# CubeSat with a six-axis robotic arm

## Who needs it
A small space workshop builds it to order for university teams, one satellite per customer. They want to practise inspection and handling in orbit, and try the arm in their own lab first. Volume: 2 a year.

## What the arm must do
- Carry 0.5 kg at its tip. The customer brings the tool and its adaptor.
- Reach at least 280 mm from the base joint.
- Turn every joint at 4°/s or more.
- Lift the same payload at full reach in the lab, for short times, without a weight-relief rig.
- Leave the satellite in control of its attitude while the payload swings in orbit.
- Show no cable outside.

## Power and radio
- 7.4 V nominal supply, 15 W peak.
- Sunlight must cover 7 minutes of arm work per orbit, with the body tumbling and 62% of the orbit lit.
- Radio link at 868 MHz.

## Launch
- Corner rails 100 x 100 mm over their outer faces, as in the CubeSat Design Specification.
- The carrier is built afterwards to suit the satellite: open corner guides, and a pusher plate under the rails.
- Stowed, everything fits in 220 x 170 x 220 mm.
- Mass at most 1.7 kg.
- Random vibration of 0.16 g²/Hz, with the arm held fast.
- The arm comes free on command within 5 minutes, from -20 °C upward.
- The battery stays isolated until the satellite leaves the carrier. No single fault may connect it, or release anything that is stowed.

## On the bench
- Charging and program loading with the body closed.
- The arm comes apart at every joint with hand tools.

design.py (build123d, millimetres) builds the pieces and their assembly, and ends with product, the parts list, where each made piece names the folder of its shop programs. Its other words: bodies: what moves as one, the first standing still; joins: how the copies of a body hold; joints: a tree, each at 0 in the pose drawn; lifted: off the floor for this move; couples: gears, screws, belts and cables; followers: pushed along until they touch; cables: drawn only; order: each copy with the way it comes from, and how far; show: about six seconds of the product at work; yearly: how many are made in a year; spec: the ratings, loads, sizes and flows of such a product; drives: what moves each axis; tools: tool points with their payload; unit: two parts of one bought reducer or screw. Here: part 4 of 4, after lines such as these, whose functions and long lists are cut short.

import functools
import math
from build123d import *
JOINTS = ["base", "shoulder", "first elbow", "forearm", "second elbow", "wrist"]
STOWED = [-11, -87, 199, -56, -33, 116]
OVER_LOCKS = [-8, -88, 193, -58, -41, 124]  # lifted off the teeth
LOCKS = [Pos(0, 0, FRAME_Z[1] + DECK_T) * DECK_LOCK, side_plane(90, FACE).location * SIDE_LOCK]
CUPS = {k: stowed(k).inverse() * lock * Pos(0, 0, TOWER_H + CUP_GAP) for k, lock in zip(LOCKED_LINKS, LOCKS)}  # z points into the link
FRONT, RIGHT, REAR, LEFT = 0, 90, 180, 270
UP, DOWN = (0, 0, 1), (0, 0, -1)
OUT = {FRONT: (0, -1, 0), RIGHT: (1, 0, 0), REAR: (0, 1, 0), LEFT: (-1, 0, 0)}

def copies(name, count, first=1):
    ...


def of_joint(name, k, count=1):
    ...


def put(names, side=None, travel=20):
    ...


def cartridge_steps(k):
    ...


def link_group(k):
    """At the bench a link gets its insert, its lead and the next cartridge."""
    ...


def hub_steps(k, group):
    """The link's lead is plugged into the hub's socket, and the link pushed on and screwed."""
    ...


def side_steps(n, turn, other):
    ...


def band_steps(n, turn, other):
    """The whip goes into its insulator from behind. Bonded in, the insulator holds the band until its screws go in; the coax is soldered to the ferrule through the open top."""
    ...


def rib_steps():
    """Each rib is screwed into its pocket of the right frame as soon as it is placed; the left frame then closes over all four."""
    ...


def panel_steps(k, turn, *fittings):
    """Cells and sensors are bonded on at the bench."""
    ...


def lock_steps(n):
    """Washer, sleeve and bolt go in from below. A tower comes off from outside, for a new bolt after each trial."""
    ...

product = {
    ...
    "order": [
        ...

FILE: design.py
        put("@arm", UP, 60), put(copies("Board spacer", 4), UP, 50), put("@computer", UP, 40), put(copies("Board spacer", 4, 5), UP, 30), put("@radio", UP), put(copies("Pilot nut", 4), UP),
        *side_steps(1, RIGHT, LEFT),
        *cartridge_steps(0), {"group": "bulkhead", "steps": [put("Bulkhead-1"), put("@cartridge 1", OUT[REAR], 30), put(copies("Collar screw", 4), OUT[FRONT])]},
        {"group": "rear rib", "steps": [put("Rear rib-1"), put("Service socket-1", OUT[REAR])]},
        {"group": "front band", "steps": [
            put("Top rib-1"), put("Front band-1", OUT[FRONT]), put(copies("Front band screw", 2), OUT[REAR]), put("Port plate-1", OUT[FRONT]), put(copies("Port washer", 2), OUT[REAR]), put(copies("Port screw", 2), OUT[REAR]), put(copies("Sensor sleeve", 2), OUT[FRONT]),
            put(["Sun sensor-1", "Horizon sensor-1", "Test socket-1", "Retroreflector-1"], OUT[FRONT]), put(["Slit window-1", "Sun window-1", "Horizon window-1"], OUT[FRONT])]},
        *rib_steps(), *band_steps(1, RIGHT, LEFT), *band_steps(2, LEFT, RIGHT),
        # the decks, side panels and locks are plugged in through the open front and rear; the front and rear panels have service loops
        {"group": "top", "steps": [put("Top deck-1"), put([*copies("Deck grommet", 2), "Lock grommet-1"], DOWN), put(["Pierced cell field-1", "Deck cell field-1"], UP), put("Torque coil-1", DOWN)]}, put("@top", UP),
        put(copies("Band screw", 4), OUT[LEFT]), put(copies("Band screw", 4, 5), OUT[RIGHT]),
        *[step for k, turn in enumerate((RIGHT, LEFT)) for step in panel_steps(k, turn, of_joint("Panel sensor", k, 2), of_joint("Burn resistor", k, 2))],
        *lock_steps(1), *lock_steps(2),
        put("Band-3", OUT[REAR]), put(copies("Rear band screw", 4), OUT[REAR]), put("Safety socket-1", OUT[REAR]),
        *panel_steps(2, FRONT), *panel_steps(3, REAR),
        *[step for k in range(1, 6) for step in cartridge_steps(k)],
        *[link_group(k) for k in range(6)],
        {"group": "whole arm", "steps": [put("@link 1"), *[step for k in range(1, 6) for step in hub_steps(k, f"@link {k + 1}")]]}, *hub_steps(0, "@whole arm"),
        *[put(f"Lock cup-{n}", -Plane(place).z_dir, 10) for n, place in enumerate(CUPS.values(), 1)],
        *[put(of_joint("Arch cover", n, 2), Plane(lock).z_dir) for n, lock in enumerate(LOCKS)],  # once the bolts are tight
    ],
    "show": [
        {"move": {"first elbow": 70, "second elbow": -75}, "seconds": 1},
        {"move": {"base": 25, "shoulder": 40, "forearm": 60, "wrist": 170}, "seconds": 1.2},
        {"move": {"base": -25, "shoulder": -20, "first elbow": 40, "forearm": -50, "second elbow": -160, "wrist": -90}, "seconds": 1.6},
        {"move": dict(zip(JOINTS, OVER_LOCKS)), "seconds": 2},
        {"move": dict(zip(JOINTS, STOWED)), "seconds": 0.7},
    ],
    "spec": {"grams": 1300, "volts": 7.4, "watts": 15, "hot": {cell: 25 for cell in copies("Battery cell", 2)}},
}
